Subject: Tracked robot chassis kit for our schools catalogue

Hello,

We sell teaching kits to schools, robotics clubs and small labs. Customers keep asking for a small robot tank that they can build themselves, drive from a phone or laptop over Wi-Fi, reprogram over USB and use to carry their own projects. Please design the tracked chassis, with its drive and controller. We expect to sell 2,000 a year. It is a middle-priced product: cost matters, but it must survive several classes.

It runs indoors, on hard floors and short carpet, with the usual dust. It must carry 1 kg on a flat platform, drive at 0.3 m/s or more, and turn on the spot on carpet with that load. It should roll over cables and door strips 5 mm high, with the running gear taking up the bump instead of the load.

The finished robot has to fit a storage compartment 350 mm long, 300 mm wide and 150 mm high, wiring included. Without cells it should weigh no more than 1.5 kg, as pupils carry it about.

Power comes from two 18650 cells in series (7.4 V), up to 18.5 mm across and 65.2 mm long. Schools buy these themselves. Pupils will put cells in backwards, run them flat and short the leads, and none of that may ruin the electronics. One switch must stop the drives, even with a computer plugged in. We would like lights at the front.

The platform must take a standard hobby servo (body 40 x 20 mm, M3 screws 48 x 10 mm apart), a micro servo (23 x 12 mm, screws 28 mm apart) and general M3 hardware.

Customers assemble the kit with hand tools, and must be able to replace worn running parts one at a time.

Regards,
Product manager, teaching kits

**Design reasoning**

**What the load and the floor ask for**

I allow 1.15 kg for the robot, 0.1 kg for cells and 1 kg of payload. That is 2.25 kg, or 22 N. Spread over eight road wheels it is 2.8 N each. The hard case is a robot perched on one wheel, so every arm and axle must take the full 22 N.

Steering by track speed means skidding sideways. With ground contact L and track spacing B, each track must pull μWL/4B. Four wheels a side at 45 mm pitch give L = 135 mm, and the tracks are 215 mm apart. At a friction coefficient of 1 the pull is 22 × 135 / (4 × 215) = 3.5 N, before the track's own drag. A fifth wheel a side raises this to 4.6 N and adds 45 mm, which with the motor leads uses up the compartment's whole length. Four it is.

**Wheels that give, so the deck does not**

Fixed axles are cheapest, but a 5 mm strip then lifts the whole robot. Rocking pairs of wheels halve the lift, yet still pass the knock on. I give each wheel its own trailing arm and spring.

The arm is 26 mm long and hangs 50° below level. An extension spring pulls its upper corner back, 14.5 mm above the pivot. The spring has 18 coils of 0.6 mm wire, 4.5 mm outside, for about 1.2 N/mm. It holds 1.8 N at the wheel with the arm at 50° and 5.9 N at the upper stop. At 2.8 N a wheel, the loaded robot sits about 1.7 mm lower, with 7 mm of travel left.

Neighbouring wheels limit the swing. With one arm 25° up and the one behind it 1° down, the 38 mm rims pass 0.9 mm apart. The head of the spring's stud runs in a curved slot in the side plate and stops the arm at those two angles.

The wheel's centre hangs 27 mm outboard of the arm's middle. The arm therefore runs between PTFE washers on a flanged brass bush, which takes the screw's clamping. With 22 N on one wheel the arm sees 594 N mm, and a sideways skid adds up to 22 × 24 = 528 N mm. Taken wholly in bending across the 6.7 mm left beside the axle's hole, that is (594 + 528) / (6.7 × 2² / 6) = 251 MPa. The frame's 5052-H32 yields near 190 MPa and would bend, so the arms are stamped from 7075-T6, also 2 mm thick, which yields above 450 MPa.

**Three sheets for a frame**

One folded channel would save some screws, but the builder would have to fit motors and pivot nuts inside it. Separate side plates let each side be built on the bench and then screwed under the deck.

All three are 2 mm 5052-H32, anodised black. The deck is laser cut, because its many holes and two servo windows would need a costly die for 2,000 a year. Its front edge bends down to hold the lamps. The side plates are turret punched, since each spring hooks onto a tab lanced from the sheet, which a laser cannot form.

**A drive that two cells can turn**

A 25 mm gearmotor sits inside each plate, directly on the sprocket's axis. It is rated 320 rpm and 0.1 N m at 12 V. Allowing for losses in the supply, two cells give 57% of that: 181 rpm, 0.057 N m steady and 0.136 N m at stall. Thirteen teeth at 9.4 mm move the track 122 mm a turn, so the robot does 0.37 m/s. A 200 rpm version would pull harder but reach only 0.23 m/s.

At the pins' radius of 19.6 mm, each track pulls 2.9 N steadily and 6.9 N at stall. I estimate 4.8 N for a loaded turn on carpet. The motor can do that in short bursts, not all day.

The sprocket overhangs the motor. With full cells at 8.4 V the stall pull rises to 7.8 N. It acts 28 mm beyond the gearbox boss and bends the 4 mm shaft by 218 N mm, or 35 MPa. The shaft is safe; the gearbox bush will wear first. A turned 6061 coupling grips the shaft with two grub screws and carries both sprocket discs.

**Tracks that come apart**

A moulded rubber belt is quiet, but one tear scraps it. I use 65 nylon links a side on steel pins, so a single link can be replaced. At 260,000 links a year an injection mould with side slides pays. Only a knurl under each pin's head grips, with an estimated 50 N, so any pin can open the track.

Two horns on each link run between the twin discs of every wheel and keep the track on. The sprocket's spacers sit on a 10 mm radius, which leaves the horns about 0.25 mm. The idler's axle slides in a slot to set the tension.

**Wheels and hardware in common**

Road wheels and idlers are the same: two stamped discs, three brass spacers, two shielded 4 × 7 × 2.5 mm ball bearings and a turned stainless axle. Stamping suits 40,000 discs and 16,000 arms a year. One screw, M3 × 8, serves deck, wheels and sprockets, 76 in all. Two tips stay 4 mm apart in a 16 mm wheel spacer.

**Electronics for pupils' mistakes**

Pupils can short the holder's own leads, where no fuse on a board would help, and hot cells and leads can burn a pupil or start a fire. A resettable strap fuse therefore joins the two cells inside the holder. It holds 1.9 A, while two stalled motors and the Wi-Fi board take 1.5 A, and it can break 100 A. The contact springs have about 0.08 Ω, two strong cells 0.02 Ω and the fuse at least 0.02 Ω, so a short draws no more than 8.4 / 0.12 = 70 A. The fuse makes the holder a special part, at extra cost. It doesn't guard a single cell shorted across its own ends. That hazard stays open: the holder's bare rivets need covers, and loose cells a case.

The cell holder's leads go to a motor board on four posts. There a 2 A resettable fuse comes first, then a transistor that blocks reversed cells, then one that the power switch controls. A comparator latches the supply off below 6.1 V. A stalled motor takes about 8.4 V / 14.5 Ω = 0.6 A with full cells, and the MOSFET bridge is good for 1.2 A a motor. USB feeds only the plug-in Wi-Fi board and the bridge's logic, so the switch cuts the drives with a computer connected.

The motor leads loop over the deck's rear edge. The lamp leads run under the deck, through a clip and a grommet, to two small plugs.

**Building and servicing it**

Before packing we press in the bearings, rivet the studs and solder the boards and motor leads. The customer builds the wheels on their axles, screws them to the arms, and fits motors, arms, springs, idlers and sprockets to each plate. The tracks are pinned, wrapped round and closed. The plates then go under the deck, and the boards and leads go on last. Once the track is opened, a road wheel comes off with one screw from inside its arm.

**Check against the brief**

- Size: met. About 307 mm long over the motor leads, 255 mm wide and 124 mm high, for 350 × 300 × 150 mm.
- Mass: met, at an estimated 1.15 kg without cells, of 1.5 kg allowed.
- Payload of 1 kg: met for a load near the deck's middle, in the springs and arms by the sums above; the axles see 22 × 10.6 / 6.2 = 38 MPa, and 22 × (10.6 + 24) / 6.2 = 123 MPa in a sideways skid, while their 303 stainless steel yields above 200 MPa. The flat platform is missed: the boards and cell holder take up the middle of the deck, and the posts and plate to carry a bulky load above them aren't in the model yet.
- Speed: 0.37 m/s by calculation at 7.4 V; to be tested with the full load and with cells running low. At the 6.1 V cut-off it falls to 0.37 × 6.1 / 7.4 = 0.30 m/s, without margin, so a higher cut-off or a faster, stronger gearmotor has to be worked out.
- Turning on carpet with full load: to be tested. It needs more than the steady rating, so the motor's heating must be calculated first.
- 5 mm strips: the wheels have the travel; the ride is to be tested. In reverse the wheels lead their arms and take bumps more stiffly.
- Servos and M3 hardware: met for mounting, with windows of 41 × 21.5 mm and 24 × 12.5 mm. The motor board stands close beside the standard servo and limits the swing of a long horn.
- Cells, lights and drive switch: met in the layout, but the boards' small parts and USB socket are still to be modelled. Reversed cells, flat cells and shorts, between the holder's own leads too, are to be tested.
- Hand assembly and single spares: met, given the work done before packing.
- Several classes' use, in dust: not shown. Wear of gearbox bushes, pivots and track pins must be measured in a life test.
- Wi-Fi driving and USB reprogramming: not shown; the software has to be written and tried.
- Cost: not costed; parts and tooling must be priced before release.

Some weak spots stay open. The empty robot rests at or near its lower stops, so small bumps reach the deck until it is loaded; spring preload well below 1.5 N a wheel would cure that. There is no damper. The 0.2 mm of play at each pivot lets the arm tip about 0.9°. Tension is set by hand: with all arms fully up I estimate 8 to 9 mm of slack, and the horns lift out at about 10 mm. That is too close for estimates, and calls for a sprung idler unless a trial clears it. The motor leads behind the deck can snag, and need tying down.

design.py (build123d, millimetres) builds the pieces and their assembly, and ends with product, the parts list, where each made piece names the folder of its shop programs. Its other words: bodies: what moves as one, the first standing still; joins: how the copies of a body hold; joints: a tree, each at 0 in the pose drawn; stops: copies that meet at the end of a range; loops: pins that close a linkage; couples: gears, screws, belts and cables; rolls: how it runs on the floor; springs: their two ends; cables: drawn only; order: each copy with the way it comes from, and how far; show: about six seconds of the product at work; along: threaded on before the wire is fixed; carries: the load of its use; yearly: how many are made in a year; spec: the ratings, loads, sizes and flows of such a product; drives: what moves each axis; tools: tool points with their payload. Part 1 of 2:

FILE: design.py
"""Tracked robot chassis: a perforated deck on two side plates, eight sprung road wheels, two gearmotors and a Wi-Fi controller."""
from math import acos, atan2, cos, degrees, dist, hypot, pi, radians, sin, tan

from build123d import *


# x runs forward, y to the left. Sizes in y are distances from the middle, and hold for both sides.
RIGHT, LEFT = SIDES = -1, 1
THIRDS = 0, 120, 240
T = 2  # all plates, arms and discs
M3_CLEAR, M4_CLEAR = 3.4, 4.3
EDGE = 0.3  # chamfer of turned ends and shoulders

# Deck
DECK_L, DECK_W, DECK_R, DECK_Z = 198, 152, 12, 95
DECK_SCREW = 62.5, 68
DECK_HOLES_4 = [(89.5, 65.5), DECK_SCREW, (56, 63.5), (40, 63.5), (33, 68), (10.3, 68), (62.5, 44.5), (56, 49.5), (40, 49.5), (33, 44.5)]  # in all four quarters
DECK_HOLES_2 = [(79, 41.5, 3.4), (15.5, 41.5, 3.4), (72, 31.5, 8), (47.5, 37, 8), (0, 44, 14), (63.3, 21, 2.6), (15.4, 21, 2.6)]  # left and right
DECK_HOLES_1 = [(-75.5, 0, 14), (63.3, -26.2, 2.6), (15.4, -26.2, 2.6), (50.3, -19, 2.6), (22.3, -19, 2.6)]
DECK_HOLES_1 += [(x, 24.3, 2.6) for x in (58.3, 37.2, 22.3)] + [(38.5, 11.4, 2.6)]  # under the cell holder
HORN_HOLES = [(-35.7, y) for y in (3.6, 10.4, 17.4)] + [(-28.6, 10.4), (-42.8, 10.4), (-57.4, 7)]  # for servo horns, left and right
HORN_HOLES += [(x, 0) for x in (-26.8, -43, -52.4, -62.4)]
HORN_HOLE_D = 2.6
DECK_SLOTS = [(x, 0, 84, 4.4, 90) for x in (-89.5, 89.5)] + [(0, s * 58.5, 22.5, 2.8, 0) for s in SIDES]  # x, y, length, width, angle
DECK_SLOTS += [(-32.5, s * 33.5, 23.5, 3.2, 0) for s in SIDES]
DECK_SLOTS += [(e * 81.5, s * 58.8, 19.5, 3.2, -45 * e * s) for e in (-1, 1) for s in SIDES] + [(45.5, 0, 26, 3, 90)]
# for a standard servo (M3 screws 48 x 10 apart) and a micro servo (M2 screws 28 apart): x, width, length; the notches' places, screw distance and width
SERVO_WINDOWS = [(-8.5, 21.5, 41, (-5, 5), 48, M3_CLEAR), (75.5, 12.5, 24, (0,), 28, 2.6)]
FLANGE_W, FLANGE_DROP, FLANGE_R, FLANGE_BEND = 110, 30, 8, 2  # the lamp flange
FLANGE_X = DECK_L / 2 + FLANGE_BEND + T
LAMP_Y, LAMP_Z, LAMP_THREAD, LAMP_HOLE = 30, 80, 12, 12.4
LAMP_D, LAMP_H, LAMP_BARREL, LENS_D = 15, 8.5, 14, 11  # barrel and lens

# Side plates
PLATE_OUT = 79
PLATE_IN = PLATE_OUT - T
PLATE_TOP, PLATE_BEND, PLATE_LIP = DECK_Z - T, 3, 19.5
PLATE_END, PLATE_STEP_X, PLATE_STEP_Z, PLATE_FOOT_Z = 129, 80, 78.5, 42
PLATE_NOSE = [(121, PLATE_STEP_Z), (PLATE_END, 66), (PLATE_END, 43), (108, 34), (97, PLATE_FOOT_Z)]
NOSE_R, STEP_R, LOBE_R = 9, 4, 9.5
DRIVE = DRIVE_X, DRIVE_Z = -112.5, 57
SPARE_HOLES = [(15.5, 90), (15.5, 270), (15.5, 35), (15.5, 325), (14.5, 123), (14.5, 237)]  # for other motors: radius, angle
SPARE_D, BOSS_HOLE, MOTOR_SCREWS = 3.2, 7.4, 17
IDLER_SLOT = 112.5, 121.5  # sets the track's tension
HOOK_AT, HOOK_L, HOOK_W, HOOK_RISE = (-28, 29), 6.5, 3, 75  # root of the lanced spring hook, from its pivot

# Suspension
WHEEL_D, WHEEL_Z = 38, 24
ARM_L, ARM_ANGLE, ARM_LEVER = 26, 50, 14.5  # lever
ARM_DROOP, ARM_BUMP = 1, 25  # from where the empty robot rests, down and up to the arm's stops, which keep neighbouring wheels apart
ARM_RADII = 7.5, 5.5, 5  # round the pivot, the axle and the spring stud
PIVOT_X = [-54.5 + 45 * k for k in range(4)]
PIVOT_Z = WHEEL_Z + ARM_L * sin(radians(ARM_ANGLE))
THRUST_D, THRUST_T, ARM_PLAY = 15, 0.5, 0.2  # the arm runs between two PTFE washers, which take the wheel's tilting moment
BUSH_D, BUSH_HOLE, BUSH_BORE, BUSH_FLANGE_D, BUSH_FLANGE = 6.8, 7, 4.1, 10, 0.8  # it takes the screw's clamping, and the arm turns on it, greased
BUSH_L = T + 2 * THRUST_T + ARM_PLAY + BUSH_FLANGE
ARM_IN = PLATE_OUT + THRUST_T
ARM_OUT = ARM_IN + T
STUD_HEAD_D, STUD_HEAD, STOP_SLOT_W = 5, ARM_IN - PLATE_IN, 5.6  # the stud's head runs in the plate's slot, and is the stop
STUD_WIRE, STUD_HOLE, STUD_RIVET_D, STUD_RIVET = 3.3, 3.4, 4.2, 0.4  # its shank before and after riveting, and the collar that this raises
STUD_TIP_D, STUD_NECK_D, STUD_NECK_AT, STUD_NECK, STUD_L = 2.2, 1.4, 3, 0.9, 4.4  # a neck holds the spring's eye
# The springs are wound open, so they have no initial tension: 1.2 N/mm. The empty robot stands at or just off its lower stops,
# and 1 kg takes a fifth of the 9 mm of travel.
SPRING_D, SPRING_WIRE, SPRING_COILS, SPRING_STRETCH, SPRING_HOOK_Y = 4.5, 0.6, 18, 1.9, 82
WASHER_D, WASHER_T = 9, 0.8

# Wheels and sprockets
TRACK_Y = 107.5
WHEEL_GAP, SPROCKET_GAP, SPACER_AF = 16, 18, 4.7
WHEEL_IN, WHEEL_OUT = TRACK_Y - WHEEL_GAP / 2 - T, TRACK_Y + WHEEL_GAP / 2 + T
SPROCKET_IN, SPROCKET_OUT = TRACK_Y - SPROCKET_GAP / 2 - T, TRACK_Y + SPROCKET_GAP / 2 + T
WHEEL_SCREW_R, DISC_HOLE = 8.8, 3.2
SPROCKET_SCREW_R = 10
WINDOW_R, WINDOW_W, WINDOW_ARC = 12.7, 4.2, 56
WHEEL_SPIN = {RIGHT: (90, 100, 50, 80, 88), LEFT: (55, 75, 80, 100, 100)}
BEARING_BORE, BEARING_D, BEARING_W, BEARING_FLANGE_D, BEARING_FLANGE, BEARING_RING = 4, 7, 2.5, 8.2, 0.6, 5  # MF74ZZ
BEARING_SEAT = BEARING_D - 0.01  # N7
AXLE_D, AXLE_JOURNAL, AXLE_STEP, WHEEL_PLAY = 8, 3.98, 0.5, 0.4
AXLE_BODY = WHEEL_IN - BEARING_FLANGE - ARM_OUT
AXLE_L = WHEEL_OUT + BEARING_FLANGE + WHEEL_PLAY - ARM_OUT
AXLE_ROOT_TAP, AXLE_END_TAP = (4, 0.7, 8.5, 11), (2, 0.4, 6, 7.5)  # thread, pitch, its depth, depth drilled
TEETH, TOOTH_ROOT_R, TOOTH_TIP_R, TOOTH_BASE, TOOTH_TIP, SPROCKET_SPIN = 13, 17.2, 21, 3.5, 2, -7
SPROCKET_WINDOW = (8.5, 4.5), (11.7, 7), 14  # inner corner, outer corner, outer radius
COUPLING_IN, COUPLING_HUB_D, COUPLING_D, COUPLING_FLAT = 80, 11, 9, 3.7
COUPLING_HUB, COUPLING_L = SPROCKET_IN - 0.3 - COUPLING_IN, SPROCKET_OUT - T - COUPLING_IN
COUPLING_BORE_D, COUPLING_BORE, COUPLING_PILOT = 4.02, 11, (3.8, 11.6)
COUPLING_GRUB_AT, GRUB_D, GRUB_PITCH, GRUB_L, COUPLING_TAP = 5, 3, 0.5, 4, (4, 0.7, 8.5, 11)

# Gearmotor, 25 mm, with a 370 can
MOTOR_D, MOTOR_CAN_D, MOTOR_GEARS, MOTOR_PLATE, MOTOR_L, MOTOR_TAG = 25, 24.4, 21, 3.5, 51, 8.5
TAG_L, TAG_BLOB = 3.5, 1.2
SHAFT_D, SHAFT_FLAT, SHAFT_L, BOSS_D, BOSS_H = 4, 3.5, 12, 7, 2.5
MOTOR_VOLTS, MOTOR_OHMS, MOTOR_RPM, MOTOR_RATED, MOTOR_STALL = 12, 13.3, 320, 0.1, 0.24  # as it is sold; N m at the shaft
CELL_VOLTS, FEED_OHMS = 7.4, 1.2  # cells, fuse, transistors and bridge, for each of two running motors

# Track: a link runs from its own pin at x = 0 to the next one's, with the tread toward +z
LINKS, PITCH, TRACK_W, KNUCKLE_R, LINK_PLAY = 65, 9.4, 40, 1.8, 0.2
LINK_BANDS = [0, 2.6, 8.7, 12.8, 16.5, 18.6]  # the knuckles change ends at each of these
LINK_RANGE = -90, 60  # a hinge, outward and inward, until the links meet
LINK_BACK, LINK_WEB = 1.2, 1.4  # the tread between bar and knuckle: its height over the pins, its thickness
BAR_TO, BAR_TOP, BAR_SLOPE, BAR_HEEL, BAR_RIB = 4.2, 3.2, 0.2, 2.8, 2.4
HORN_Y, HORN_W, HORN_H, HORN_BASE, HORN_TIP, HORN_R = 6.6, 2, 4.3, 4.6, 2.4, 1
PIN_D, PIN_SLIP, PIN_RUN = 1.5, 1.55, 1.75  # a pin, its holes in its own link and those in the one behind
PIN_KNURL_D, PIN_KNURL, PIN_HEAD_D, PIN_HEAD, PIN_EDGE = 1.64, 1.9, 2.6, 0.7, 0.2  # only the knurl grips, with about 50 N
PIN_L = 2 * LINK_BANDS[-1]
PIN_SHIFT = 0.12  # a running hole is set back by half its play, so that the pitch holds under pull
IDLERS = {RIGHT: (118.4, DRIVE_Z), LEFT: (117.9, DRIVE_Z)}

# Boards, in the shield's frame: its origin is the corner post, and its terminals face -y
PCB, GRID, POST_H = 1.6, 2.54, 12
SHIELD_AT, SHIELD_TURN, SHIELD_BOX = (-56, 49.5), -13, (-3, -55, 40.7, 4.8)
SHIELD = Pos(*SHIELD_AT, DECK_Z + POST_H) * Rot(0, 0, SHIELD_TURN)
SCREWED_POSTS = [(0, 0), (15.6, 1.8), (28.4, -43)]  # the third, of black nylon, takes the push on switch and terminals
PEG_POST = 0, -44.2  # it stands stud up, and the shield rests on it
TERMINAL_PITCH, TERMINAL_BLOCKS = 5, [(8.8, -50.8), (29.4, -50.8)]
WIRE_Z, WIRE_D, PLUG_PIN = 2.2, 1.5, 0.64  # the floor of a terminal's cage, a lead, a plug's pin
WIFI_L, WIFI_W, WIFI_HOLES, WIFI_HOLE_D, WIFI_ROWS, WIFI_PINS = 48.3, 25.4, (20.8, 43.6), 2.8, 22.86, 15
WIFI_AT, SOCKET_H, HEADER_H = (10.8, -22.3), 8.5, 2.5
WIFI = SHIELD * Pos(*WIFI_AT, PCB + SOCKET_H + HEADER_H)
RADIO_AT, RADIO_W, RADIO_L = (0, 12), 16, 24
IO_ROWS, IO_Y, IO_PINS = (28.4, 33.5, 36.05, 38.6), -15.2, 14
SWITCH_AT, SWITCH_PINS, JUMPER_AT = (36, -40.4), (GRID, 5), (28.4, -36.2)
SWITCH_HOLES, SWITCH_HOLE_D = (2.27, SWITCH_PINS[1]), 1.3  # they take the 7 x 7 switches of both 2.0 and 2.54 pitch
LAMP_WAY, LAMP_PITCH, LAMP_WIRE, LAMP_BEND = (25.3, -19), 1.5, 1, 3.5  # the lamps' leads come up through the deck here
LAMP_SOCKETS = [(35.7, -45.9), (35.7, -34.9)]  # under the shield, with their mouths at its front edge
LAMP_PADS = [(x, y + e * LAMP_PITCH / 2) for x, y in LAMP_SOCKETS for e in (-1, 1)]
LAMP_SOCKET, LAMP_MOUTH, LAMP_MATED, LAMP_PIN = (6, 4.5, 3.7), 4.6, 5.7, 0.5  # JST ZH, side entry; mouth and plug's end from the pins
GROMMET_HOLE, GROMMET_BORE, GROMMET_D, GROMMET_RIM, CLIP_AT = 9, 6, 12, 1.5, (24, 29)

# Cell holder, for two 18650 cells of 18.5 x 65.2
HOLDER_L, HOLDER_W, HOLDER_H, HOLDER_WALL, HOLDER_FLOOR, HOLDER_BAY, CELL_Z = 77, 41, 20, 1.4, 2.6, 9.9, 11.9
LEAD_Z, CONTACT_D, CONTACT_BOSS, CONTACT_T, CONTACT_WIRE = 5.5, 8, 5.8, 0.8, 0.7
FUSE_T, FUSE_L, FUSE_W, FUSE_TAB = 0.9, 8, 5, (0.2, 5.2, 4)  # the strap fuse between the cells: its body, and each of its leads
HOLDER_HEAD_D, HOLDER_SINK = 6, 0.4  # nylon screws, sunk below the floor: no metal lies under the cells
HOLDER = Pos(40, 16.5, DECK_Z) * Rot(0, 0, 90 + SHIELD_TURN)

UP = Align.CENTER, Align.CENTER, Align.MIN
DOWN = Align.CENTER, Align.CENTER, Align.MAX
BEHIND = Align.MAX, Align.CENTER, Align.CENTER


def polar(r, angle, centre=(0, 0)):
    return centre[0] + r * cos(radians(angle)), centre[1] + r * sin(radians(angle))


def spot(place, x=0, y=0, z=0):
    """A point of a piece, in the robot's frame."""
    return tuple((place * Pos(x, y, z)).position)


def heading(place):
    """A piece's z axis, in the robot's frame."""
    return Vector(spot(place, z=1)) - place.position


def row(count, pitch):
    return [(k - (count - 1) / 2) * pitch for k in range(count)]


# ---------------------------------------------------------------- frame

*POSTS, PEG_ON_DECK = [spot(SHIELD, *at)[:2] for at in (*SCREWED_POSTS, PEG_POST)]  # their holes
GROMMET_AT = spot(SHIELD, *LAMP_WAY)[:2]
HOLDER_SCREWS = [spot(HOLDER, 0, s * HOLDER_BAY)[:2] for s in SIDES]


def deck_holes():
    """Every round hole of the deck's top: x, y, diameter."""
    holes = [(e * x, s * y, M3_CLEAR) for x, y in DECK_HOLES_4 for e in (-1, 1) for s in SIDES]
    holes += [(x, s * y, d) for x, y, d in DECK_HOLES_2 for s in SIDES] + DECK_HOLES_1
    holes += sorted({(x, s * y, HORN_HOLE_D) for x, y in HORN_HOLES for s in SIDES})
    holes = [hole for hole in holes if all(dist(hole[:2], at) > SPACER_AF for at in POSTS)]  # a post's own hole takes the place of one that it covers
    return holes + [(x, y, M3_CLEAR) for x, y in (*POSTS, PEG_ON_DECK, *HOLDER_SCREWS)] + [(*GROMMET_AT, GROMMET_HOLE)]


def deck_top():
    with BuildSketch() as top:
        RectangleRounded(DECK_L, DECK_W, DECK_R)
        for x, y, d in deck_holes():
            with Locations((x, y)):
                Circle(d / 2, mode=Mode.SUBTRACT)
        for x, y, length, width, angle in DECK_SLOTS:
            with Locations((x, y)):
                SlotOverall(length, width, rotation=angle, mode=Mode.SUBTRACT)
        for x, width, length, notches, screws, notch_w in SERVO_WINDOWS:
            with Locations((x, 0)):
                Rectangle(width, length, mode=Mode.SUBTRACT)
            with Locations(*[(x + n, 0) for n in notches]):
                SlotCenterToCenter(screws, notch_w, rotation=90, mode=Mode.SUBTRACT)
    return top.sketch


def make_deck():
    """Its underside lies on z = 0."""
    top = deck_top()
    with BuildPart() as deck:
        extrude(top, amount=T)
        with BuildSketch(Plane.YZ.offset(DECK_L / 2)):
            Rectangle(FLANGE_W, T, align=(Align.CENTER, Align.MIN))
        revolve(axis=Axis((DECK_L / 2, 0, -FLANGE_BEND), (0, 1, 0)), revolution_arc=90)
        with BuildSketch(Plane.YZ.offset(FLANGE_X - T)) as flange:
            with Locations((0, -FLANGE_BEND)):
                Rectangle(FLANGE_W, FLANGE_DROP - T - FLANGE_BEND, align=(Align.CENTER, Align.MAX))
            fillet(flange.vertices().group_by(Axis.Y)[0], FLANGE_R)
            with Locations(*[(s * LAMP_Y, LAMP_Z - PLATE_TOP) for s in SIDES]):
                Circle(LAMP_HOLE / 2, mode=Mode.SUBTRACT)
        extrude(amount=T)
    return deck.part


WALL_TOP = PLATE_TOP - PLATE_BEND - T  # where the side plate's bend begins
STOP_SLOT_OVER = degrees((STOP_SLOT_W - STUD_HEAD_D) / 2 / ARM_LEVER)


def wall_holes():
    """Every round hole of a side plate's wall: x, z, diameter."""
    holes = [(*DRIVE, BOSS_HOLE)] + [(*polar(MOTOR_SCREWS / 2, a, DRIVE), M3_CLEAR) for a in (90, 270)]
    holes += [(e * x, z, SPARE_D) for x, z in (polar(r, a, DRIVE) for r, a in SPARE_HOLES) for e in (1, -1)]
    return holes + [(x, PIVOT_Z, M4_CLEAR) for x in PIVOT_X]


def wall_outline(top):
    """The side plate in x and z, up to the height top."""
    nose = [(PLATE_STEP_X, top), (PLATE_STEP_X, PLATE_STEP_Z), *PLATE_NOSE]
    with BuildSketch() as wall:
        Polygon(*[(-x, z) for x, z in nose], *nose[::-1], align=None)
        fillet([v for v in wall.vertices() if abs(v.X) > PLATE_NOSE[-1][0] + 1], NOSE_R)
        with Locations(*[(x, PIVOT_Z) for x in PIVOT_X]):
            Circle(LOBE_R)
        for z, reach in ((PLATE_FOOT_Z, PLATE_NOSE[-1][0]), (PLATE_STEP_Z, PLATE_STEP_X)):  # the inside corners
            fillet([v for v in wall.vertices() if abs(v.Y - z) < 0.01 and abs(v.X) < reach + 1], STEP_R)
    return wall.sketch


def stop_slot():
    """About the pivot: the spring stud's head meets its ends at both ends of the arm's travel."""
    with BuildSketch() as slot:
        SlotArc(Edge.make_circle(ARM_LEVER, start_angle=90 - ARM_BUMP + STOP_SLOT_OVER, end_angle=90 + ARM_DROOP - STOP_SLOT_OVER), STOP_SLOT_W)
    return slot.sketch


def make_side_plate_right():
    """In the robot's frame."""
    outline, slot = wall_outline(WALL_TOP), stop_slot()
    hooks = [(x + HOOK_AT[0], PIVOT_Z + HOOK_AT[1]) for x in PIVOT_X]
    bend_y = PLATE_IN - PLATE_BEND
    with BuildPart() as plate:
        with BuildSketch(Plane.XZ.offset(PLATE_IN)):
            add(outline)
            for x, z, d in wall_holes():
                with Locations((x, z)):
                    Circle(d / 2, mode=Mode.SUBTRACT)
            with Locations((sum(IDLER_SLOT) / 2, DRIVE_Z)):
                SlotCenterToCenter(IDLER_SLOT[1] - IDLER_SLOT[0], M4_CLEAR, mode=Mode.SUBTRACT)
            with Locations(*[(x, PIVOT_Z) for x in PIVOT_X]):
                add(slot, mode=Mode.SUBTRACT)
            with Locations(*hooks):
                Rectangle(HOOK_L, HOOK_W, align=(Align.MAX, Align.CENTER), mode=Mode.SUBTRACT)
        extrude(amount=T)
        with Locations(*[Pos(x, T / 2 - PLATE_OUT, z) * Rot(0, 0, HOOK_RISE) for x, z in hooks]):
            Box(HOOK_L, T, HOOK_W, align=BEHIND)
        with BuildSketch(Plane.XY.offset(WALL_TOP)):
            with Locations((0, T / 2 - PLATE_OUT)):
                Rectangle(2 * PLATE_STEP_X, T)
        revolve(axis=Axis((0, -bend_y, WALL_TOP), (-1, 0, 0)), revolution_arc=90)
        with BuildSketch(Plane.XY.offset(PLATE_TOP - T)):
            with Locations((0, -bend_y)):
                Rectangle(2 * PLATE_STEP_X, PLATE_LIP - PLATE_BEND - T, align=(Align.CENTER, Align.MIN))
            with Locations(*[(e * DECK_SCREW[0], -DECK_SCREW[1]) for e in (-1, 1)]):
                Circle(M3_CLEAR / 2, mode=Mode.SUBTRACT)
        extrude(amount=T)
    return plate.part


def make_side_plate_left():
    right = make_side_plate_right()
    with BuildPart() as plate:
        mirror(right, about=Plane.XZ)
    return plate.part


# ---------------------------------------------------------------- running gear

ARM_EYES = [(0, 0), polar(ARM_L, 180 + ARM_ANGLE), (0, ARM_LEVER)]  # pivot, axle, spring stud
ARM_HOLES = BUSH_HOLE, M4_CLEAR, STUD_HOLE


def belt_round(circles):
    """The straight runs of a belt laid clockwise round circles (centre, radius): its two ends, for each."""
    runs = []
    for (a, ra), (b, rb) in zip(circles, circles[1:] + circles[:1]):
        normal = degrees(atan2(b[1] - a[1], b[0] - a[0]) + acos((ra - rb) / dist(a, b)))
        runs.append((polar(ra, normal, a), polar(rb, normal, b)))
    return runs


def arm_outline():
    eyes = list(zip(ARM_EYES, ARM_RADII))
    with BuildSketch() as arm:
        Polygon(*[p for run in belt_round(eyes) for p in run][::-1], align=None)
        for centre, r in eyes:
            with Locations(centre):
                Circle(r)
    return arm.sketch


def make_swing_arm():
    outline = arm_outline()
    with BuildPart() as arm:
        extrude(outline, amount=T)
        for centre, d in zip(ARM_EYES, ARM_HOLES):
            with Locations(centre):
                Hole(d / 2)
    return arm.part


def make_pivot_bush():
    with BuildPart() as bush:
        Cylinder(BUSH_FLANGE_D / 2, BUSH_FLANGE, align=UP)
        Cylinder(BUSH_D / 2, BUSH_L, align=UP)
        chamfer(bush.edges().group_by(Axis.Z)[-1], EDGE)
        Hole(BUSH_BORE / 2)
    return bush.part


def stud_blank():
    """Before riveting. Its head bears on z = 0, the arm's inner face."""
    with BuildPart() as blank:
        Cylinder(STUD_HEAD_D / 2, STUD_HEAD, align=DOWN)
        chamfer(blank.edges().group_by(Axis.Z)[0], EDGE)
        Cylinder(STUD_WIRE / 2, STUD_NECK_AT, align=UP)
        Cylinder(STUD_NECK_D / 2, STUD_L, align=UP)
        with Locations((0, 0, STUD_NECK_AT + STUD_NECK)):
            Cylinder(STUD_TIP_D / 2, STUD_L - STUD_NECK_AT - STUD_NECK, align=UP)
    return blank.part


def make_spring_stud():
    """As riveted: a hollow punch, which passes over the tip, swells the shank in the arm and spreads its end into a collar."""
    blank = stud_blank()
    with BuildPart() as stud:
        add(blank)
        Cylinder(STUD_HOLE / 2, STUD_NECK_AT, align=UP, mode=Mode.SUBTRACT)
        Cylinder(STUD_TIP_D / 2, STUD_NECK_AT, align=UP)
        Cylinder(STUD_HOLE / 2, T, align=UP)
        with Locations((0, 0, T)):
            Cylinder(STUD_RIVET_D / 2, STUD_RIVET, align=UP)
    return stud.part


def wheel_window():
    with BuildSketch() as window:
        SlotArc(Edge.make_circle(WINDOW_R, start_angle=60 - WINDOW_ARC / 2, end_angle=60 + WINDOW_ARC / 2), WINDOW_W)
    return window.sketch


def make_wheel_disc():
    window = wheel_window()
    with BuildPart() as disc:
        with BuildSketch():
            Circle(WHEEL_D / 2)
            with PolarLocations(0, 3):
                add(window, mode=Mode.SUBTRACT)
        extrude(amount=T)
        with Locations((0, 0, T)):
            CounterSinkHole(BEARING_SEAT / 2, BEARING_D / 2 + EDGE, counter_sink_angle=90)  # press seat of an MF74ZZ bearing, with its lead-in
        with PolarLocations(WHEEL_SCREW_R, 3):
            Hole(DISC_HOLE / 2)
    return disc.part


def make_axle():
    """Its root lies on z = 0."""
    with BuildPart() as axle:
        Cylinder(AXLE_D / 2, AXLE_BODY - AXLE_STEP, align=UP)
        chamfer(axle.edges().filter_by(GeomType.CIRCLE), EDGE)
        Cylinder(BEARING_RING / 2, AXLE_BODY, align=UP)  # bears on the inner ring only
        Cylinder(AXLE_JOURNAL / 2, AXLE_L, align=UP)  # seat of two MF74ZZ bearings
        chamfer(axle.edges().group_by(Axis.Z)[-1], EDGE)
        for place, (d, pitch, tapped, drilled) in ((Rot(180, 0, 0), AXLE_ROOT_TAP), (Pos(0, 0, AXLE_L), AXLE_END_TAP)):
            with Locations(place):
                Hole(d / 2, tapped)
                Hole((d - pitch) / 2, drilled)
    return axle.part


def sprocket_outline():
    flank = [(TOOTH_ROOT_R - 0.2, TOOTH_BASE / 2), (TOOTH_TIP_R, TOOTH_TIP / 2)]
    with BuildSketch() as outline:
        Circle(TOOTH_ROOT_R)
        with PolarLocations(0, TEETH):
            Polygon(*[(x, -y) for x, y in flank], *flank[::-1], align=None)
        fillet(outline.vertices(), 0.6)
    return outline.sketch


def sprocket_window():
    (x0, y0), (x1, y1), r = SPROCKET_WINDOW
    with BuildSketch() as window:
        with BuildLine():
            Polyline((x1, y1), (x0, y0), (x0, -y0), (x1, -y1))
            ThreePointArc((x1, -y1), (r, 0), (x1, y1))
        make_face()
        fillet(window.vertices(), 1)
    return window.sketch


def coupling_hole():
    """The inner disc's bore, which the coupling drives by its flat."""
    with BuildSketch() as hole:
        Circle(COUPLING_D / 2 + 0.08)
        with Locations((COUPLING_FLAT + 0.08, 0)):
            Rectangle(COUPLING_D, COUPLING_D, align=(Align.MIN, Align.CENTER), mode=Mode.SUBTRACT)
    return hole.sketch


def sprocket_disc(bore):
    outline, window = sprocket_outline(), sprocket_window()
    with BuildPart() as disc:
        with BuildSketch():
            add(outline)
            add(bore, mode=Mode.SUBTRACT)
            with PolarLocations(0, 3, 60):
                add(window, mode=Mode.SUBTRACT)
        extrude(amount=T)
        with PolarLocations(SPROCKET_SCREW_R, 3):
            Hole(DISC_HOLE / 2)
    return disc.part


def make_sprocket_inner():
    return sprocket_disc(coupling_hole())


def make_sprocket_outer():
    return sprocket_disc(Circle(M4_CLEAR / 2))


def make_coupling():
    """Its motor end lies on z = 0; the flat and one grub screw face +x."""
    d, pitch, tapped, drilled = COUPLING_TAP
    with BuildPart() as coupling:
        Cylinder(COUPLING_HUB_D / 2, COUPLING_HUB, align=UP)
        chamfer(coupling.edges().filter_by(GeomType.CIRCLE), EDGE)
        Cylinder(COUPLING_D / 2, COUPLING_L, align=UP)
        chamfer(coupling.edges().group_by(Axis.Z)[-1], EDGE)
        with Locations((COUPLING_FLAT, 0, COUPLING_HUB)):
            Box(COUPLING_D, COUPLING_D, COUPLING_L, align=(Align.MIN, Align.CENTER, Align.MIN), mode=Mode.SUBTRACT)
        with Locations(Rot(180, 0, 0)):
            CounterSinkHole(COUPLING_BORE_D / 2, COUPLING_BORE_D / 2 + EDGE, COUPLING_BORE, 90)  # for the gearmotor's 4 mm D shaft
            Hole(COUPLING_PILOT[0] / 2, COUPLING_PILOT[1])
        with Locations((0, 0, COUPLING_L)):
            Hole(d / 2, tapped)
            Hole((d - pitch) / 2, drilled)
        with Locations(Pos(0, 0, COUPLING_GRUB_AT) * Rot(0, 90, 0)):
            Cylinder(GRUB_D / 2, COUPLING_HUB_D + 1, mode=Mode.SUBTRACT)
    return coupling.part


def make_spring():
    """Over its hooks. The one on the stud is long, so that the coils begin beyond the arm's edge."""
    with BuildPart() as spring:
        Cylinder(SPRING_D / 2, SPRING_L, align=UP)
        Hole(SPRING_D / 2 - SPRING_WIRE)
    return spring.part


# ---------------------------------------------------------------- track

LINK_CLEAR = KNUCKLE_R + LINK_PLAY  # from a pin to the neighbour's plate


def make_track_link():
    y0, y1, y2, y3, y4, y5 = LINK_BANDS
    r, gap, side = KNUCKLE_R, LINK_CLEAR, LINK_PLAY / 2
    under, rail = LINK_BACK - LINK_WEB, HORN_Y - HORN_W / 2
    with BuildPart() as link:
        # the cross bar of the tread, which ties the bands together; its heel is cut back for the sprocket's teeth
        with BuildSketch(Plane.XZ):
            Polygon((gap, -r), (BAR_HEEL, -r), (BAR_TO, 0), (BAR_TO - BAR_SLOPE, BAR_TOP), (gap + BAR_SLOPE, BAR_TOP), (gap, LINK_BACK), align=None)
        extrude(amount=-y4)
        # knuckles on the link's own pin: in the middle, where the teeth drive, and at the edge
        for start, stop in ((y0, y1 - side), (y2 + side, y3 - side), (y4 + side, y5)):
            with BuildSketch(Plane.XZ.offset(-start)):
                Circle(r)
                Rectangle(BAR_HEEL, 2 * r, align=(Align.MIN, Align.CENTER))
                Circle(PIN_SLIP / 2, mode=Mode.SUBTRACT)
            extrude(amount=start - stop)
        with Locations(Pos(0, y5) * Rot(-90, 0, 0)):  # leads the pin in
            Cone(PIN_SLIP / 2, PIN_SLIP / 2 + PIN_EDGE, PIN_EDGE, align=DOWN, mode=Mode.SUBTRACT)
        # knuckles on the next link's pin, each on a rib that slopes down from the bar; under the horn it is a rail for the wheels
        for start, stop, low in ((y1 + side, rail, under), (rail, y2 - side, -r), (y3 + side, y4 - side, under)):
            with BuildSketch(Plane.XZ.offset(-start)):
                Polygon((gap, low), (PITCH, low), (PITCH, LINK_BACK), (PITCH - gap, LINK_BACK), (BAR_HEEL, BAR_RIB), (gap, LINK_BACK), align=None)
                with Locations((PITCH, 0)):
                    Circle(r)
                with Locations((PITCH - PIN_SHIFT, 0)):
                    Circle(PIN_RUN / 2, mode=Mode.SUBTRACT)
            extrude(amount=start - stop)
        # the web beside the teeth's windows, and the pad along the edge
        for start, stop, low, high in ((y0, y2 - side, under, LINK_BACK), (y3 + side, y4, under, LINK_BACK), (y4, TRACK_W / 2, -r, r)):
            with Locations((gap, start, low)):
                Box(PITCH - 2 * gap, stop - start, high - low, align=Align.MIN)
        # a horn that runs between the wheel discs
        with BuildSketch(Plane.XY.offset(-r)):
            with Locations((PITCH / 2, HORN_Y)):
                Rectangle(HORN_BASE, HORN_W)
        with BuildSketch(Plane.XY.offset(-r - HORN_H)):
            with Locations((PITCH / 2, HORN_Y)):
                Rectangle(HORN_TIP, HORN_W - 0.6)
        loft()
        fillet(link.edges().group_by(Axis.Z)[0].filter_by(Axis.Y), HORN_R)
        mirror(about=Plane.XZ)
        with Locations(((gap + BAR_TO) / 2, 0, BAR_TOP)):  # the mould's round mark
            Hole(0.6, 0.1)
    return link.part


def make_track_pin():
    """Its head bears on z = 0. It slips through both links by hand, and only the knurl under its head is pressed in."""
    with BuildPart() as pin:
        Cylinder(PIN_D / 2, PIN_L, align=DOWN)
        chamfer(pin.edges().group_by(Axis.Z)[0], PIN_EDGE)
        Cylinder(PIN_KNURL_D / 2, PIN_KNURL - PIN_EDGE, align=DOWN)
        with Locations((0, 0, -PIN_KNURL)):
            Cone(PIN_D / 2, PIN_KNURL_D / 2, PIN_EDGE, align=UP)
        Cylinder(PIN_HEAD_D / 2, PIN_HEAD, align=UP)
        chamfer(pin.edges().group_by(Axis.Z)[-1], PIN_EDGE)
    return pin.part


SPROCKET_R = PITCH / 2 / sin(pi / TEETH)
WRAP_R = hypot(WHEEL_D / 2 + KNUCKLE_R, PITCH / 2)  # of the pins, where the track bends round a wheel
END_RISE = ARM_ANGLE - degrees(pi / 2 - acos((PIVOT_Z - BAR_TOP - WRAP_R) / ARM_L))  # the bend lifts the end wheels a little
ARM_RISE = END_RISE, 0, 0, END_RISE
HUBS = [polar(ARM_L, 180 + ARM_ANGLE - rise, (x, PIVOT_Z)) for x, rise in zip(PIVOT_X, ARM_RISE)]
TOOTH_LEAD = degrees(((BAR_TO + PITCH - KNUCKLE_R) / 2 - PITCH / 2) / SPROCKET_R)  # a window lies ahead of its link's middle
FIRST_PIN = SPROCKET_SPIN + 8.5 * 360 / TEETH + TOOTH_LEAD  # where the track runs onto the sprocket


def track_line(side, first, sag):
    """The line of the pins: from the angle first over the sprocket, forward, round the idler and back along the floor."""
    circles = [(DRIVE, SPROCKET_R), (IDLERS[side], WRAP_R), (HUBS[3], WRAP_R), (HUBS[0], WRAP_R)]
    runs = belt_round(circles)
    wraps = []
    for (centre, r), come, go in zip(circles, runs[-1:] + runs, runs):
        start, stop = (degrees(atan2(p[1] - centre[1], p[0] - centre[0])) % 360 for p in (come[1], go[0]))
        wraps.append([(start - (start - stop) % 360 * k / 100, centre, r) for k in range(101)])
    (x0, z0), (x1, z1) = runs[0]
    top = [(x0 + (x1 - x0) * k / 100, z0 + (z1 - z0) * k / 100 - sag * sin(pi * k / 100) ** 1.5) for k in range(1, 100)]
    leaving = [polar(SPROCKET_R, first, DRIVE)] + [polar(r, a, centre) for a, centre, r in wraps[0] if a < first]
    return leaving + top + [polar(r, a, centre) for wrap in wraps[1:] + wraps[:1] for a, centre, r in wrap] + top


def walk(line):
    """Steps along the line from pin to pin, once round."""
    pins, k, at = [line[0]], 1, line[0]
    while len(pins) <= LINKS:
        while dist(pins[-1], line[k]) < PITCH:
            at, k = line[k], k + 1
        far = line[k]
        for _ in range(20):
            mid = (at[0] + far[0]) / 2, (at[1] + far[1]) / 2
            at, far = (mid, far) if dist(pins[-1], mid) < PITCH else (at, mid)
        pins.append(at)
    return pins


def track_pins(side, turn=0):
    """With the sprocket turned forward by turn. The top run sags until the last link closes the loop."""
    taut, slack = 0, 16
    for _ in range(14):
        sag = (taut + slack) / 2
        pins = walk(track_line(side, FIRST_PIN - turn, sag))
        taut, slack = (sag, slack) if dist(pins[-2], pins[0]) < PITCH else (taut, sag)
    return pins[:-1]


def bends(pins):
    """How far each link is turned inward from the one behind it."""
    ways = [degrees(atan2(b[1] - a[1], b[0] - a[0])) for a, b in zip(pins, pins[1:] + pins[:1])]
    return [(ways[k - 1] - ways[k] + 180) % 360 - 180 for k in range(LINKS)]


TRACK_PINS = {s: track_pins(s) for s in SIDES}


# ---------------------------------------------------------------- boards

def terminal_poles():
    return [(x + dx, y) for x, y in TERMINAL_BLOCKS for dx in row(4, TERMINAL_PITCH)]


def wifi_pins():
    return [(x, y) for x in row(2, WIFI_ROWS) for y in row(WIFI_PINS, GRID)]


def make_motor_shield():
    x0, y0, x1, y1 = SHIELD_BOX
    with BuildPart() as board:
        with BuildSketch():
            with Locations(((x0 + x1) / 2, (y0 + y1) / 2)):
                RectangleRounded(x1 - x0, y1 - y0, 1.5)
            with Locations(*SCREWED_POSTS, PEG_POST):
                Circle(DISC_HOLE / 2, mode=Mode.SUBTRACT)
            with Locations(*terminal_poles()):
                Circle(0.65, mode=Mode.SUBTRACT)
            with Locations(*[(WIFI_AT[0] + x, WIFI_AT[1] + y) for x, y in wifi_pins()], *[(x, IO_Y + y) for x in IO_ROWS for y in row(IO_PINS, GRID)]):
                Circle(0.5, mode=Mode.SUBTRACT)
            with Locations(*LAMP_PADS):
                Circle(LAMP_PIN / 2 + 0.1, mode=Mode.SUBTRACT)
            with Locations(JUMPER_AT), GridLocations(1, GRID, 1, 2):
                Circle(0.5, mode=Mode.SUBTRACT)
            with Locations(SWITCH_AT), GridLocations(*SWITCH_HOLES, 3, 2):
                Circle(SWITCH_HOLE_D / 2, mode=Mode.SUBTRACT)
        extrude(amount=PCB)
    return board.part


def make_wifi_board():
    with BuildPart() as board:
        with BuildSketch():
            RectangleRounded(WIFI_W, WIFI_L, 2.3)
            with GridLocations(*WIFI_HOLES, 2, 2):
                Circle(WIFI_HOLE_D / 2, mode=Mode.SUBTRACT)
            with Locations(*wifi_pins()):
                Circle(0.5, mode=Mode.SUBTRACT)
        extrude(amount=PCB)
    return board.part


# ---------------------------------------------------------------- bought parts

def make_cap_screw(d, length, low=False):
    """ISO 4762, or DIN 7984 with its low head."""
    head, key = {3: (5.5, 2.5), 4: (7, 2.5 if low else 3)}[d]
    height = 0.7 * d if low else d
    with BuildPart() as screw:
        Cylinder(head / 2, height, align=UP)
        chamfer(screw.edges().group_by(Axis.Z)[-1], d / 10)
        Cylinder(d / 2, length, align=DOWN)
        chamfer(screw.edges().group_by(Axis.Z)[0], 0.12 * d)
        with BuildSketch(Plane.XY.offset(height)):
            RegularPolygon(key / 2, 6, major_radius=False)
        extrude(amount=-0.55 * d, mode=Mode.SUBTRACT)
    return screw.part


def make_pan_screw(d, length, head, height):
    """With a cross recess."""
    with BuildPart() as screw:
        Cylinder(head / 2, height, align=UP)
        fillet(screw.edges().group_by(Axis.Z)[-1], 0.55 * height)
        Cylinder(d / 2, length, align=DOWN)
        with Locations((0, 0, height)), PolarLocations(0, 2, 0, 180):
            Box(1.1 * d, 0.25 * d, 0.6 * height, align=DOWN, mode=Mode.SUBTRACT)
    return screw.part


def make_countersunk_screw():
    """M3x8, with a cross recess."""
    with BuildPart() as screw:
        Cone(1.5, HOLDER_HEAD_D / 2, HOLDER_HEAD_D / 2 - 1.5, align=DOWN)
        Cylinder(1.5, 8, align=DOWN)
        with PolarLocations(0, 2, 0, 180):
            Box(3, 0.75, 1.1, align=DOWN, mode=Mode.SUBTRACT)
    return screw.part


def make_grub_screw():
    """ISO 4026 M3x4"""
    with BuildPart() as screw:
        Cylinder(GRUB_D / 2, GRUB_L, align=DOWN)
        chamfer(screw.edges().group_by(Axis.Z)[0], 0.12 * GRUB_D)
        with BuildSketch():
            RegularPolygon(GRUB_D / 4, 6, major_radius=False)
        extrude(amount=-1.5, mode=Mode.SUBTRACT)
    return screw.part


def make_nut(d, flats, height, collar=0):
    """A hexagon nut or standoff; a lock nut has a collar."""
    with BuildPart() as nut:
        with BuildSketch():
            RegularPolygon(flats / 2, 6, major_radius=False)
        extrude(amount=height)
        if collar:
            Cylinder(flats / 2 - 0.2, height + collar, align=UP)
            fillet(nut.edges().group_by(Axis.Z)[-1], 0.6)
        Hole(d / 2)
    return nut.part


def make_post():
    """Its stud points to -z."""
    with BuildPart() as post:
        with BuildSketch():
            RegularPolygon(SPACER_AF / 2, 6, major_radius=False)
        extrude(amount=POST_H)
        Cylinder(1.5, 6, align=DOWN)
        with Locations((0, 0, POST_H)):
            Hole(1.5, 7)
    return post.part


def make_sleeve(outer, bore, length):
    with BuildPart() as sleeve:
        Cylinder(outer / 2, length, align=UP)
        Hole(bore / 2)
    return sleeve.part


def make_bearing_outer():
    """With its shields. The flange bears on z = 0."""
    with BuildPart() as ring:
        Cylinder(BEARING_FLANGE_D / 2, BEARING_FLANGE, align=UP)
        Cylinder(BEARING_D / 2, BEARING_W - BEARING_FLANGE, align=DOWN)
        Hole(BEARING_RING / 2 + 0.05)
        with Locations((0, 0, BEARING_FLANGE), (0, 0, BEARING_FLANGE - BEARING_W)):
            Hole(BEARING_D / 2 - 0.4, 0.2)
    return ring.part


def make_gearmotor():
    """Its face lies on z = 0, with two M3 holes along y."""
    can, seam = MOTOR_CAN_D / 2, 0.3
    with BuildPart() as motor:
        Cylinder(can, MOTOR_L, align=DOWN)
        fillet(motor.edges().group_by(Axis.Z)[0], 0.6)
        with Locations((0, 0, 0), (0, 0, MOTOR_PLATE - MOTOR_GEARS)):  # the gearbox's two plates, and the sleeve between them
            Cylinder(MOTOR_D / 2, MOTOR_PLATE, align=DOWN)
        with Locations((0, 0, -MOTOR_GEARS / 2)):
            Cylinder(MOTOR_D / 2, MOTOR_GEARS - 2 * (MOTOR_PLATE + seam))
        with Locations((0, 0, -MOTOR_GEARS)):
            Cylinder(MOTOR_D / 2, 2 * seam, align=DOWN, mode=Mode.SUBTRACT)
            Cylinder(can - 0.8, 2 * seam, align=DOWN)
        with Locations((0, 0, -MOTOR_GEARS - 3)), PolarLocations(can, 4, 30):  # stakes that hold the magnets
            Box(1.4, 2.2, 1.2, mode=Mode.SUBTRACT)
        with Locations((0, 0, -MOTOR_L)), PolarLocations(can, 4, 20):  # crimps that hold the end cap
            Box(0.8, 4, 3.2, mode=Mode.SUBTRACT)
        for angle, width, depth in ((198, 4, 0.7), (172, 1.6, 2)):  # an oval dimple, and the vent beside it
            with BuildSketch(Plane((*polar(can, angle), -MOTOR_GEARS - 12), (0, 0, 1), (*polar(1, angle), 0))):
                SlotOverall(8, width)
            extrude(amount=-depth, mode=Mode.SUBTRACT)
        Cylinder(BOSS_D / 2, BOSS_H, align=UP)
        Hole(SHAFT_D / 2 + 0.02, 6)
        with PolarLocations(MOTOR_SCREWS / 2, 2, 90):
            Hole(1.5, 4)
        with Locations(Pos(0, 0, -MOTOR_L) * Rot(180, 0, 0)):  # the end cap: two vents round the bearing's boss, two holes and four rivets
            Cylinder(can - 1, seam, align=DOWN, mode=Mode.SUBTRACT)
            Cylinder(4.6, 2, align=DOWN, mode=Mode.SUBTRACT)
            with Locations((0, 0, -seam)):
                Box(3.6, 10, 2, align=DOWN)
            Cylinder(3.2, 4.2)
            with PolarLocations(6.5, 2, 90):
                Hole(0.7, 2)
            with Locations(*[polar(9.6, a) for a in (30, 150, 210, 330)]):
                Hole(1.1, 2 * seam)
                Cylinder(0.6, 2 * seam, align=DOWN)
            with PolarLocations(MOTOR_TAG, 2):  # the tags, with their solder
                Box(0.5, 1.8, 2 * TAG_L)
                with Locations((0, 0, TAG_L)):
                    Sphere(TAG_BLOB)
        fillet(motor.edges().filter_by(GeomType.CIRCLE).filter_by(lambda edge: abs(edge.radius - 3.2) < 0.01).sort_by(Axis.Z)[0], 0.7)
    return motor.part


def make_motor_shaft():
    with BuildPart() as shaft:
        Cylinder(SHAFT_D / 2, SHAFT_L, align=UP)
        chamfer(shaft.edges().group_by(Axis.Z)[-1], 0.3)
        Cylinder(SHAFT_D / 2, 5.9, align=DOWN)
        with Locations((SHAFT_FLAT - SHAFT_D / 2, 0, SHAFT_L)):
            Box(SHAFT_D, SHAFT_D, 8, align=(Align.MIN, Align.CENTER, Align.MAX), mode=Mode.SUBTRACT)
    return shaft.part


def make_lamp_bezel():
    with BuildPart() as bezel:
        Cylinder(LAMP_D / 2, LAMP_H, align=UP)
        chamfer(bezel.edges().group_by(Axis.Z)[-1], 0.8)
        Cylinder(LAMP_THREAD / 2, LAMP_BARREL, align=DOWN)
        with Locations((0, 0, LAMP_H)):
            Hole(LENS_D / 2, 3)
        with Locations((0, 0, LAMP_H - 4)):
            Cylinder(LENS_D / 2 + 0.6, 1, align=UP, mode=Mode.SUBTRACT)
    return bezel.part


def make_lamp_lens():
    with BuildPart() as lens:
        Cylinder(LENS_D / 2, 4.2, align=UP)
        fillet(lens.edges().group_by(Axis.Z)[-1], 2.8)
        Cylinder(LENS_D / 2 + 0.6, 1, align=UP)
    return lens.part


def make_holder_tray():
    """The cells lie along x."""
    inside = HOLDER_L - 2 * HOLDER_WALL
    with BuildPart() as tray:
        Box(HOLDER_L, HOLDER_W, HOLDER_H, align=UP)
        fillet(tray.edges().filter_by(Axis.X).group_by(Axis.Z)[-1], 3)
        fillet(tray.edges().filter_by(Axis.X).group_by(Axis.Z)[0], 1)
        with BuildSketch(Plane.YZ):
            with Locations(*[(s * HOLDER_BAY, HOLDER_FLOOR) for s in SIDES]):
                RectangleRounded(2 * HOLDER_BAY - 1, 2 * HOLDER_H, 4, align=(Align.CENTER, Align.MIN))
        extrude(amount=inside / 2, both=True, mode=Mode.SUBTRACT)
        with BuildSketch(Plane.XZ):  # finger gaps, and the slits that let the end walls give
            with Locations((0, HOLDER_H - 6)):
                RectangleRounded(26, HOLDER_H, 1.5, align=(Align.CENTER, Align.MIN))
            with Locations(*[(e * (inside / 2 - 2), HOLDER_H - 5) for e in (-1, 1)]):
                Rectangle(4, HOLDER_H, align=(Align.CENTER, Align.MIN))
            with Locations((0, HOLDER_H - 2.5)):
                Rectangle(inside, HOLDER_H, align=(Align.CENTER, Align.MIN))
        extrude(amount=HOLDER_W, both=True, mode=Mode.SUBTRACT)
        with BuildSketch(Plane.XZ):  # the middle wall is lower
            with Locations((0, HOLDER_H - 6)):
                RectangleRounded(inside - 14, HOLDER_H, 3, align=(Align.CENTER, Align.MIN))
        extrude(amount=2, both=True, mode=Mode.SUBTRACT)
        with Locations(*[(0, s * HOLDER_BAY, HOLDER_FLOOR) for s in SIDES]):
            CounterSinkHole(DISC_HOLE / 2, HOLDER_HEAD_D / 2 + HOLDER_SINK, counter_sink_angle=90)
        with Locations(*[Pos(0, s * HOLDER_BAY, CELL_Z) * Rot(0, 90, 0) for s in SIDES]):
            Hole(1.5)
        with Locations((-HOLDER_L / 2, 0, LEAD_Z)):  # the leads' way out
            Box(12, 4, 2, mode=Mode.SUBTRACT)
        with Locations((inside / 2, 0, CELL_Z - FUSE_W / 2 - 0.1)):  # the fuse between the cells crosses the middle wall
            Box(FUSE_T + 0.1, 2, HOLDER_H, align=(Align.MAX, Align.CENTER, Align.MIN), mode=Mode.SUBTRACT)
        with Locations((inside / 2, 0, CELL_Z)):  # and its leads are let into the end wall
            Box(2 * FUSE_TAB[0], 2 * HOLDER_BAY, FUSE_TAB[2] + 0.2, mode=Mode.SUBTRACT)
    return tray.part


def make_holder_rivet():
    """A brass eyelet through an end wall, with its contact washer on the inside, at +z."""
    with BuildPart() as rivet:
        Cylinder(CONTACT_D / 2, CONTACT_T, align=UP)
        Cylinder(CONTACT_BOSS / 2, CONTACT_T + CONTACT_WIRE, align=UP)  # a button, or the seat of a spring's first turn
        Cylinder(1.5, HOLDER_WALL, align=DOWN)
        with Locations((0, 0, -HOLDER_WALL)):
            Cylinder(2, 0.4, align=DOWN)
        Hole(1)
    return rivet.part


def make_holder_fuse():
    """Joins the two cells in series. It lies against the end wall at x = 0, with its leads welded to the backs of the contact washers."""
    thick, length, width = FUSE_TAB
    with BuildPart() as fuse:
        Box(FUSE_T, FUSE_L, FUSE_W, align=BEHIND)
        with Locations(*[(thick / 2, s * (FUSE_L / 2 - 1 + length / 2), 0) for s in SIDES]):
            Box(thick, length, width)
    return fuse.part


def make_holder_spring():
    """Conical, on a closed first turn."""
    with BuildPart() as spring:
        Cylinder(CONTACT_D / 2, CONTACT_WIRE, align=UP)
        Hole(CONTACT_BOSS / 2)
        with BuildLine():
            coil = Helix(2.6, 13, 3.5, center=(0, 0, 0.45), cone_angle=-6)
        with BuildSketch(Plane(coil @ 0, z_dir=coil % 0)):
            Circle(CONTACT_WIRE / 2)
        sweep(is_frenet=True)
    return spring.part


def make_terminal_housing():
    with BuildPart() as housing:
        with BuildSketch(Plane.YZ):
            Polygon((-4, 0), (3.6, 0), (3.6, 6.4), (3.2, 10), (-2.6, 10), (-4, 6.4), align=None)
        extrude(amount=2 * TERMINAL_PITCH, both=True)
        with GridLocations(TERMINAL_PITCH, 1, 4, 1):
            with Locations((0, -4, 1.2)):
                Box(3.8, 6.4, 4.6, align=(Align.CENTER, Align.MIN, Align.MIN), mode=Mode.SUBTRACT)
            with Locations((0, 0, 5.8)):
                Cylinder(1.8, 5, align=UP, mode=Mode.SUBTRACT)
            Hole(0.5, 1.2)
        with Locations((0, 0.3, 10)), GridLocations(TERMINAL_PITCH, 1, 3, 1):  # grooves between the poles
            Box(0.6, 4.4, 1, align=DOWN, mode=Mode.SUBTRACT)
    return housing.part


def make_terminal_clamp():
    """One pole's cage and pin."""
    with BuildPart() as clamp:
        with Locations((0, -0.4, 1.2)):
            Box(3.8, 5.6, 4.6, align=UP)
        with Locations((0, -1.4, WIRE_Z)):
            Box(2.6, 6, 2.2, align=UP, mode=Mode.SUBTRACT)
        with Locations((0, 0, 5.8)):
            Hole(1.25, 2)
        with Locations((0, 0, 1.2)):
            Cylinder(0.5, 4.8, align=DOWN)
    return clamp.part

def make_terminal_screw():
    """Its tip lies on z = 0."""
    with BuildPart() as screw:
        Cylinder(1.25, 4, align=UP)
        with Locations((0, 0, 4)):
            Cylinder(1.7, 1.8, align=UP)
        with Locations((0, 0, 5.8)):
            Box(4, 0.6, 1.6, mode=Mode.SUBTRACT)
    return screw.part


def make_header_bar(count, height):
    """The plastic of a pin header or socket strip, along y."""
    with BuildPart() as bar:
        Box(2.5, count * GRID, height, align=UP)
        with GridLocations(1, GRID, 1, count):
            Box(PLUG_PIN - 0.02, PLUG_PIN - 0.02, height, align=UP, mode=Mode.SUBTRACT)
        if height == HEADER_H:  # a header is notched between its pins
            with GridLocations(2.5, GRID, 2, count - 1):
                Box(0.5, 0.5, height, rotation=(0, 0, 45), align=UP, mode=Mode.SUBTRACT)
    return bar.part


def make_header_pins(count, below, above):
    with BuildPart() as pins:
        with Locations((0, 0, -below)), GridLocations(1, GRID, 1, count):
            Box(PLUG_PIN, PLUG_PIN, below + above, align=UP)
    return pins.part


def make_switch_body():
    with BuildPart() as body:
        Box(7, 7, 7.2, align=UP)
        with Locations((0, 0, 1.9)):
            Box(3.1, 3.1, 6, align=UP, mode=Mode.SUBTRACT)
        with GridLocations(*SWITCH_PINS, 3, 2):
            Box(0.6, 0.4, 3.5, align=DOWN)
    return body.part


def make_switch_stem():
    with BuildPart() as stem:
        with Locations((0, 0, 4.4)):
            Box(3, 3, 5, align=UP)
            Box(2, 3, 7.6, align=UP)
    return stem.part


def make_radio_board():
    """ESP-12: its antenna points to +y."""
    with BuildPart() as board:
        Box(RADIO_W, RADIO_L, 0.8, align=UP)
        with Locations((0, -3.5)), GridLocations(RADIO_W, 2, 2, 8):
            Hole(0.4)
    return board.part


def make_radio_can():
    with BuildPart() as can:
        with Locations((0, -3.2, 0.8)):
            Box(12.2, 15, 2.3, align=UP)
        fillet(can.edges().filter_by(Axis.Z), 0.5)
    return can.part


def make_radio_antenna():
    with BuildPart() as antenna:
        with BuildSketch(Plane.XY.offset(0.8)):
            with Locations((0, 8.8)):
                Rectangle(13.5, 4.6)
            for k in range(6):
                with Locations((-5.5 + 2.2 * k, 8.8 + 0.6 * (-1) ** k)):
                    Rectangle(1.7, 4.6, mode=Mode.SUBTRACT)
        extrude(amount=0.1)
    return antenna.part


def make_plug(pin, sleeve):
    """The end of a jumper lead: the pin's tip lies on z = 0, and the wire leaves at +z."""
    with BuildPart() as plug:
        Box(PLUG_PIN, PLUG_PIN, pin, align=UP)
        with Locations((0, 0, pin)):
            Box(GRID, GRID, sleeve, align=UP)
        with Locations((0, GRID / 2, pin + sleeve / 2)):
            Box(1.4, 0.8, 3, mode=Mode.SUBTRACT)
    return plug.part


def make_motor_plug():
    """With the solder that runs from its pin onto a motor's tag."""
    plug = make_plug(*MOTOR_PLUG)
    with BuildPart() as soldered:
        add(plug)
        with Locations((0, 0, -TAG_BLOB / 2)):
            Cone(TAG_BLOB, PLUG_PIN, MOTOR_PLUG[0], align=UP)
        with Locations((0, 0, -TAG_BLOB)):
            Sphere(TAG_BLOB, mode=Mode.SUBTRACT)
    return soldered.part


def make_lamp_socket():
    """It stands over its pins, with its mouth toward +x and a slot for the plug's key."""
    length, w, h = LAMP_SOCKET
    with BuildPart() as socket:
        with Locations((LAMP_MOUTH, 0, h / 2)):
            Box(length, w, h, align=BEHIND)
            Box(3.5, w - 1, h - 1, align=BEHIND, mode=Mode.SUBTRACT)
        with Locations((LAMP_MOUTH, 0, h)):
            Box(2.5, 1, 1.2, align=BEHIND, mode=Mode.SUBTRACT)
    return socket.part


def make_lamp_pins():
    with BuildPart() as pins:
        with GridLocations(1, LAMP_PITCH, 1, 2):
            Cylinder(LAMP_PIN / 2, 2.7, align=DOWN)
    return pins.part


def make_lamp_plug():
    """In its socket's frame."""
    _, w, h = LAMP_SOCKET
    with BuildPart() as plug:
        with Locations((LAMP_MOUTH, 0, h / 2)):
            Box(3.5, w - 0.98, h - 0.98, align=BEHIND)
        with Locations((LAMP_MATED, 0, h / 2)):
            Box(LAMP_MATED - LAMP_MOUTH, w, h - 0.2, align=BEHIND)
        with Locations((LAMP_MOUTH, 0, h - 0.5)):
            Box(2.3, 0.9, 0.8, align=BEHIND)
    return plug.part


def make_grommet():
    """The deck's underside lies on z = 0."""
    with BuildPart() as grommet:
        with Locations((0, 0, -GROMMET_RIM), (0, 0, T)):
            Cylinder(GROMMET_D / 2, GROMMET_RIM, align=UP)
        fillet(grommet.edges().filter_by(GeomType.CIRCLE).sort_by(Axis.Z)[::3], 1)
        Cylinder(GROMMET_HOLE / 2, T, align=UP)
        Hole(GROMMET_BORE / 2)
    return grommet.part


def make_cable_clip():
    """Stuck on at z = 0; the leads run along x."""
    with BuildPart() as clip:
        Box(10, 12, 0.8, align=DOWN)
        Box(5, 8, 3.6, align=DOWN)
        with Locations((0, 0, -0.8)):
            Box(5, 6.4, 1.8, align=DOWN, mode=Mode.SUBTRACT)
        with Locations((0, 3.6, -0.8)):
            Box(5, 0.8, 0.8, align=DOWN, mode=Mode.SUBTRACT)
    return clip.part


# ---------------------------------------------------------------- places

def outward(side, at, y, spin=0):
    """A place on an axis across the robot, with z pointing away from the middle."""
    return Location(Plane((at[0], side * y, at[1]), (cos(radians(spin)), 0, sin(radians(spin))), (0, side, 0)))


def inward(side, at, y, spin=0):
    return outward(-side, at, -y, spin)


def flat(side, at, y, spin=0):
    """For a flat piece with its inner face at y: both sides take the same piece, the same way up."""
    return outward(RIGHT, at, y if side == RIGHT else -y - T, spin)


def stud_at(k):
    return polar(ARM_LEVER, 90 - ARM_RISE[k], (PIVOT_X[k], PIVOT_Z))


def spring_ends(side, k):
    """From the rear of the plate's hook to the front of the arm's stud."""
    lean = (SPRING_HOOK_Y - PLATE_OUT + T / 2) / tan(radians(HOOK_RISE))
    hook = Vector(PIVOT_X[k] + HOOK_AT[0] - lean, side * SPRING_HOOK_Y, PIVOT_Z + HOOK_AT[1])
    x, z = stud_at(k)
    neck = Vector(x, side * (ARM_IN + STUD_NECK_AT + STUD_NECK / 2), z)
    way = (neck - hook).normalized()
    return hook - way * (T / 2 + 2 * SPRING_WIRE), neck + way * (STUD_NECK_D / 2 + SPRING_WIRE)


def spring_place(side, k):
    start, end = spring_ends(side, k)
    way = (end - start).normalized()
    return Location(Plane(end - way * SPRING_L, way.cross(Vector(0, 1, 0)), way))


def link_place(side, k):
    (x0, z0), (x1, z1) = TRACK_PINS[side][k], TRACK_PINS[side][(k + 1) % LINKS]
    return Pos(x0, side * TRACK_Y, z0) * Rot(0, -degrees(atan2(z1 - z0, x1 - x0)), 0)


SPRING_L = round(dist(*map(tuple, spring_ends(RIGHT, 1))), 1)
ARMS = [(s, k) for s in SIDES for k in range(4)]
PIVOTS = [(s, (PIVOT_X[k], PIVOT_Z)) for s, k in ARMS]
WHEELS = [(s, hub, spin) for s in SIDES for hub, spin in zip([*HUBS, IDLERS[s]], WHEEL_SPIN[s])]
WHEEL_BOLTS = [(s, polar(WHEEL_SCREW_R, spin + a, hub), spin + a + 30) for s, hub, spin in WHEELS for a in THIRDS]
SPROCKET_BOLTS = [(s, polar(SPROCKET_SCREW_R, SPROCKET_SPIN + a, DRIVE), SPROCKET_SPIN + a + 30) for s in SIDES for a in THIRDS]
GRUBS = [outward(s, DRIVE, COUPLING_IN + COUPLING_GRUB_AT, SPROCKET_SPIN + a) * Pos(r + GRUB_L, 0) * Rot(0, 90, 0)
         for s in SIDES for a, r in ((0, SHAFT_FLAT - SHAFT_D / 2), (180, SHAFT_D / 2))]  # one on the shaft's flat, one opposite
BEARINGS = [place for s, hub, _ in WHEELS for place in (inward(s, hub, WHEEL_IN), outward(s, hub, WHEEL_OUT))]
DECK_SCREWS = [(e * DECK_SCREW[0], s * DECK_SCREW[1]) for s in SIDES for e in (-1, 1)]
LAMPS = [Pos(FLANGE_X, s * LAMP_Y, LAMP_Z) * Rot(0, 90, 0) for s in SIDES]
CONTACTS = [HOLDER * Pos(e * (HOLDER_L / 2 - HOLDER_WALL), s * HOLDER_BAY, CELL_Z) * Rot(0, -90 * e, 0)
            for e, s in ((-1, 1), (1, -1), (-1, -1), (1, 1))]  # minus, minus, plus, plus
POLES = [SHIELD * Pos(x, y, PCB) for x, y in terminal_poles()]
SOCKETS = [SHIELD * Pos(WIFI_AT[0] + x, WIFI_AT[1], PCB) for x in row(2, WIFI_ROWS)]
WIFI_HEADERS = [WIFI * Pos(x, 0) * Rot(0, 180, 0) for x in row(2, WIFI_ROWS)]
IO_HEADERS = [SHIELD * Pos(x, IO_Y, PCB) for x in IO_ROWS]
SWITCH, JUMPER = SHIELD * Pos(*SWITCH_AT, PCB), SHIELD * Pos(*JUMPER_AT, PCB)
LAMP_PLUGS = [SHIELD * Pos(*at) * Rot(180, 0, 0) for at in LAMP_SOCKETS]
LAMP_FACING = heading(SHIELD * Rot(0, 90, 0))
TERMINAL_PLUG, MOTOR_PLUG = (6.5, 11), (1.5, 13)  # lengths of pin and sleeve
